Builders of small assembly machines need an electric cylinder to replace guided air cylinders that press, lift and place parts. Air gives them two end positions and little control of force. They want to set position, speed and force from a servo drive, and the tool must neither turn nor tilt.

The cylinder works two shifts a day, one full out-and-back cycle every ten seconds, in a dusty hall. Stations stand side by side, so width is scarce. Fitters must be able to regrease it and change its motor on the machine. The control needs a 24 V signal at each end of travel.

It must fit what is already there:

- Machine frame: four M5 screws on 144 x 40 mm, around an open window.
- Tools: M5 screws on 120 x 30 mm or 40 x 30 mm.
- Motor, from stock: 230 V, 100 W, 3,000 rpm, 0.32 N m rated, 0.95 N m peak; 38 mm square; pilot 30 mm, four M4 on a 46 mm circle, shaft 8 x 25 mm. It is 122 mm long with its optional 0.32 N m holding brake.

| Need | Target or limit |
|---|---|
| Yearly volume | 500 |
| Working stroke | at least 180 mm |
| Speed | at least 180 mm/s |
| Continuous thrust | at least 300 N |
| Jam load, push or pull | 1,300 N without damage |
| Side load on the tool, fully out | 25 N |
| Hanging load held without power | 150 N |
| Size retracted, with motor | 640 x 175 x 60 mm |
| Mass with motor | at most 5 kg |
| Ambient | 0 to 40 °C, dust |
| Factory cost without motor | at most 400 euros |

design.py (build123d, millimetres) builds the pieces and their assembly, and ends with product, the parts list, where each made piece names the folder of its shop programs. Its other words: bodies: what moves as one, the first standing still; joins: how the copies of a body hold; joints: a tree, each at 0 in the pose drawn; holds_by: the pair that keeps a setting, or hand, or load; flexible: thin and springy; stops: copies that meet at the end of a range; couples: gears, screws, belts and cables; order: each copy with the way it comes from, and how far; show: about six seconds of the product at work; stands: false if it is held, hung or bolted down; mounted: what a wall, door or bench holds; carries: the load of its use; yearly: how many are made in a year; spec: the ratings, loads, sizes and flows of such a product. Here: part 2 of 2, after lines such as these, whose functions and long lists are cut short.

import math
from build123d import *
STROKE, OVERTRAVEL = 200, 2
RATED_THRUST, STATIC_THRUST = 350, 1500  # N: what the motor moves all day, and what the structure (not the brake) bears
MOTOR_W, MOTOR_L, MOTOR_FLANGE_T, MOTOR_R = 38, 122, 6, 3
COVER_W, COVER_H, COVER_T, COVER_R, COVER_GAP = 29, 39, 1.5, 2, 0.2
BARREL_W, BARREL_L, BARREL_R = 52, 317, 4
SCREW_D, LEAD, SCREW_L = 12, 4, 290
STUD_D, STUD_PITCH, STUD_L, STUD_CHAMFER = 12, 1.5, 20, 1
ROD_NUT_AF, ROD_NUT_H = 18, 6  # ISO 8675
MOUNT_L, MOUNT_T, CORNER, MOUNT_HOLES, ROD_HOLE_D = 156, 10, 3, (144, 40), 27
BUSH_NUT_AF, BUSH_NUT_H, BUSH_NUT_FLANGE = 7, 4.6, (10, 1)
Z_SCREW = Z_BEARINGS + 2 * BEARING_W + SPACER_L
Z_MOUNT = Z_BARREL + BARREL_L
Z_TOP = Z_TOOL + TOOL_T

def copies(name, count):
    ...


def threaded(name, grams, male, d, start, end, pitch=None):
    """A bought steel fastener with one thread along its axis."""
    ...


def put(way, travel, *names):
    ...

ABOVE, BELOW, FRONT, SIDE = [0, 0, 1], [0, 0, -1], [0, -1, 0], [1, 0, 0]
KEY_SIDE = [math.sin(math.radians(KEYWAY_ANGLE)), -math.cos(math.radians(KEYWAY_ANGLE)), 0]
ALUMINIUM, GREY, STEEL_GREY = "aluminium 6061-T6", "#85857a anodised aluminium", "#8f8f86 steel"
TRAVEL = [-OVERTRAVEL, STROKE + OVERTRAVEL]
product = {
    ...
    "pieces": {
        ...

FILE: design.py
        "Vent filter": {"bought": "sintered filter disc 10 x 2, passes 0.1 litre of air a second at 0.1 bar at most",
                        "material": "stainless steel, sintered", "finish": STEEL_GREY, "grams": 0.8},
        "Switch": {"bought": "magnetic cylinder switch 24 V for 4 mm slot, with clamp screw and two-core lead",
                   "material": "PBT", "finish": "dark grey plastic", "grams": 2},
        # this nut and all screws take a medium thread lock, which the joins do not list
        "Rod nut": threaded("thin hexagon nut M12 x 1.5, ISO 8675", 8, False, STUD_D, 0, ROD_NUT_H, STUD_PITCH),
        "Rod washer": {"bought": "ISO7089 M12", "finish": STEEL_GREY},
        "Front screw": {"bought": "ISO4762 M4x16", "finish": STEEL_GREY},
        "Tie screw": {"bought": "ISO4762 M4x35", "finish": STEEL_GREY},
        "Bush screw": {"bought": "ISO4762 M4x12", "finish": STEEL_GREY},
        "Bush nut": threaded("flange nut M4, smooth, class 8, zinc plated", 1.5, False, 4, 0, BUSH_NUT_H),
        "Guide screw": {"bought": "ISO4762 M6x16", "finish": STEEL_GREY},
        "Piston screw": threaded("low head socket cap screw M4 x 20, DIN 7984", 2.6, True, 4, 0, -20),
        "Housing screw": {"bought": "ISO4762 M3x10"},
        "Motor screw": {"bought": "ISO4762 M4x14", "finish": STEEL_GREY},
        "Clamp screw": {"bought": "ISO4762 M3x10"},
        "Cover screw": threaded("countersunk socket screw M2.5 x 6, head 5, like DIN 7991", 0.3, True, 2.5, -COVER_T, -6),
        "Piston set screw": threaded("cone point set screw M4 x 6, ISO 4027", 0.4, True, 4, 1, 5),
        "Rod set screw": threaded("cone point set screw M3 x 4, ISO 4027", 0.15, True, 3, 0.3, 3),
    },
    "bodies": {
        "frame": ["Barrel-1"],
        # the greased tip bush floats between its journal and the push rod, and need not turn with the screw
        "spindle": ["Motor shaft-1", *copies("Coupling hub", 2), "Coupling spider-1", *copies("Clamp screw", 2), "Ball screw-1",
                    *copies("Bearing inner ring", 2), *copies("Spacer", 2), "Lock nut-1", "Tip bush-1", "Circlip-1"],
        "ram": ["Ball nut-1", "Piston-1", *copies("Piston screw", 4), "Magnet band-1", "Wear ring-1", "Push rod-1",
                "Piston set screw-1", "Rod end-1", "Rod set screw-1", "Tooling plate-1", "Rod washer-1", "Rod nut-1",
                "Guide key-1", "Grease nipple-1", "Rear bumper-1", *copies("Guide rod", 2), *copies("Guide screw", 2)],
    },
    "joins": [
        ["Coupling hub-1", "Motor shaft-1", "clamp"], ["Coupling hub-2", "Ball screw-1", "clamp"],
        ["Rod bush-1", "Front cap-1", "press"], ["Vent filter-1", "Barrel-1", "press"],
        ["Rear bumper-1", "Ball nut-1", "glue"], ["Bumper-1", "Front cap-1", "glue"],
        # each switch's own set screw wedges it between the slot's floor and lips
        ["Switch-1", "Barrel-1", "clamp"], ["Switch-2", "Barrel-1", "clamp"],
    ],
    "joints": [
        # the screw runs back under load; without power the motor's brake holds it, up to about 550 N
        {"name": "motor", "type": "hinge", "on": "frame", "moves": "spindle", "at": [0, 0, Z_SCREW], "axis": BELOW,
         "range": [360 * end / LEAD for end in TRAVEL], "holds_by": ["Servo motor-1", "Motor shaft-1"]},
        # the two plates close to 16 mm and can pinch: the machine must guard them
        {"name": "stroke", "type": "slide", "on": "frame", "moves": "ram", "at": [0, 0, Z_MOUNT], "axis": ABOVE, "range": TRAVEL},
    ],
    "couples": [{"follows": "stroke", "drive": "motor", "ratio": LEAD / 360, "between": ["Ball nut-1", "Ball screw-1"]}],
    "stops": [{"joint": "stroke", "at": TRAVEL[0], "between": ["Rear bumper-1", "Bearing block-1"]},
              {"joint": "stroke", "at": TRAVEL[1], "between": ["Piston-1", "Bumper-1"]}],
    "order": [
        {"put": ["Ball screw-1", "Ball nut-1"]},
        put(SIDE, 15, "Grease nipple-1"),
        {"group": "piston", "steps": [{"put": ["Piston-1"]}, put(BELOW, 15, "Magnet band-1"), put(ABOVE, 40, "Wear ring-1"),
                                      put(KEY_SIDE, 10, "Guide key-1")]},
        put(ABOVE, 320, "@piston"),
        put(BELOW, 30, *copies("Piston screw", 4)),
        put(BELOW, 70, "Rear bumper-1"),
        put(ABOVE, 20, "Tip bush-1"),
        put(ABOVE, 10, "Circlip-1"),
        put(ABOVE, 270, "Push rod-1"),
        put(ABOVE, 30, "Rod end-1"),
        put(KEY_SIDE, 15, "Piston set screw-1"),
        put(FRONT, 15, "Rod set screw-1"),
        put(BELOW, 60, "Spacer-2"),
        {"group": "block", "steps": [{"put": ["Bearing block-1"]}, put(BELOW, 30, "Bearing outer ring-2", "Bearing inner ring-2"),
                                     put(BELOW, 30, "Bearing outer ring-1", "Bearing inner ring-1"), put(BELOW, 10, "Shim ring-1")]},
        put(BELOW, 70, "@block"),
        put(BELOW, 45, "Spacer-1"),
        put(BELOW, 40, "Lock nut-1"),
        {"group": "barrel", "steps": [{"put": ["Barrel-1"]}, put(SIDE, 10, "Vent filter-1"), put(ABOVE, 320, *copies("Switch", 2))]},
        put(ABOVE, 340, "@barrel"),  # over the key, with its port on the nipple's side
        put(BELOW, 45, "Bearing retainer-1"),
        put(BELOW, 45, *copies("Tie screw", 4)),
        {"group": "cap", "steps": [{"put": ["Front cap-1"]}, put(BELOW, 40, "Rod bush-1"), put(ABOVE, 15, "Rod seal-1"),
                                   put(BELOW, 10, "Bumper-1")]},
        put(ABOVE, 65, "@cap"),  # a fitting sleeve leads the seal over the flats and the set screw's hole
        put(ABOVE, 25, "Mounting plate-1"),
        put(ABOVE, 25, *copies("Front screw", 4)),  # with these and the rod nut out, the cylinder leaves its guides and bares the wiper
        put(ABOVE, 55, *copies("Ball bush", 2)),
        put(ABOVE, 20, *copies("Bush screw", 8)),
        put(BELOW, 15, *copies("Bush nut", 8)),
        {"group": "guide", "steps": [{"put": ["Tooling plate-1"]}, put(BELOW, 15, *copies("Guide rod", 2)),
                                     put(ABOVE, 35, *copies("Guide screw", 2))]},
        put(ABOVE, 320, "@guide"),
        put(ABOVE, 20, "Rod washer-1"),
        put(ABOVE, 20, "Rod nut-1"),  # after a trial stroke it takes 30 N m, against a spanner on the rod end's flats
        put(BELOW, 35, "Coupling housing-1"),
        put(BELOW, 65, *copies("Housing screw", 4)),
        {"group": "coupling", "steps": [{"put": [*copies("Coupling hub", 2), "Coupling spider-1"]},
                                        put(FRONT, 20, "Clamp screw-1"), put(SIDE, 20, "Clamp screw-2")]},
        put(BELOW, 50, "@coupling"),
        put(BELOW, 35, "Servo motor-1", "Motor shaft-1"),
        put(BELOW, 135, *copies("Motor screw", 4)),
        put(SIDE, 10, "Access cover-1"),  # the clamp screws are first tightened through the window
        put(SIDE, 15, *copies("Cover screw", 2)),
        put(SIDE, 10, "Port plug-1"),  # the nut is first greased through the port, at GREASE_STROKE
    ],
    "show": [{"move": {"motor": 360 * STROKE / LEAD}, "seconds": 3}, {"move": {"motor": 0}, "seconds": 3}],
    "carries": [{"on": ["Tooling plate-1"], "newtons": RATED_THRUST}],
    "stands": False,
    "mounted": ["Mounting plate-1"],
    "spec": {
        "size": [MOUNT_L, BARREL_W, Z_TOP], "grams": 4500, "volts": 230, "watts": 100,
        "work": [{"drive": "motor", "by": "motor", "out": "stroke", "travel": STROKE, "newtons": RATED_THRUST, "rated": 320}],
        "loads": [*[{"on": "Tooling plate-1", "newtons": STATIC_THRUST, "way": way} for way in (BELOW, ABOVE)],
                  {"on": "Tooling plate-1", "newtons": 30, "way": FRONT},
                  {"joint": "motor", "newton_metres": 0.95}],
        "mates": [["Coupling housing-1", "servo 40 input", [0, 0, MOTOR_L], BELOW], ["Servo motor-1", "servo 40", [0, 0, MOTOR_L], BELOW],
                  # the seat only centres a flanged bush, and is shorter than a plain bush's
                  ["Mounting plate-1", "bush seat LM12"], ["Guide rod-1", "rod LM12"],
                  ["Bearing block-1", "housing seat 7000"], ["Ball screw-1", "screw end 10"],
                  ["Mounting plate-1", "M5"], ["Tooling plate-1", "M5"]],
    },
}
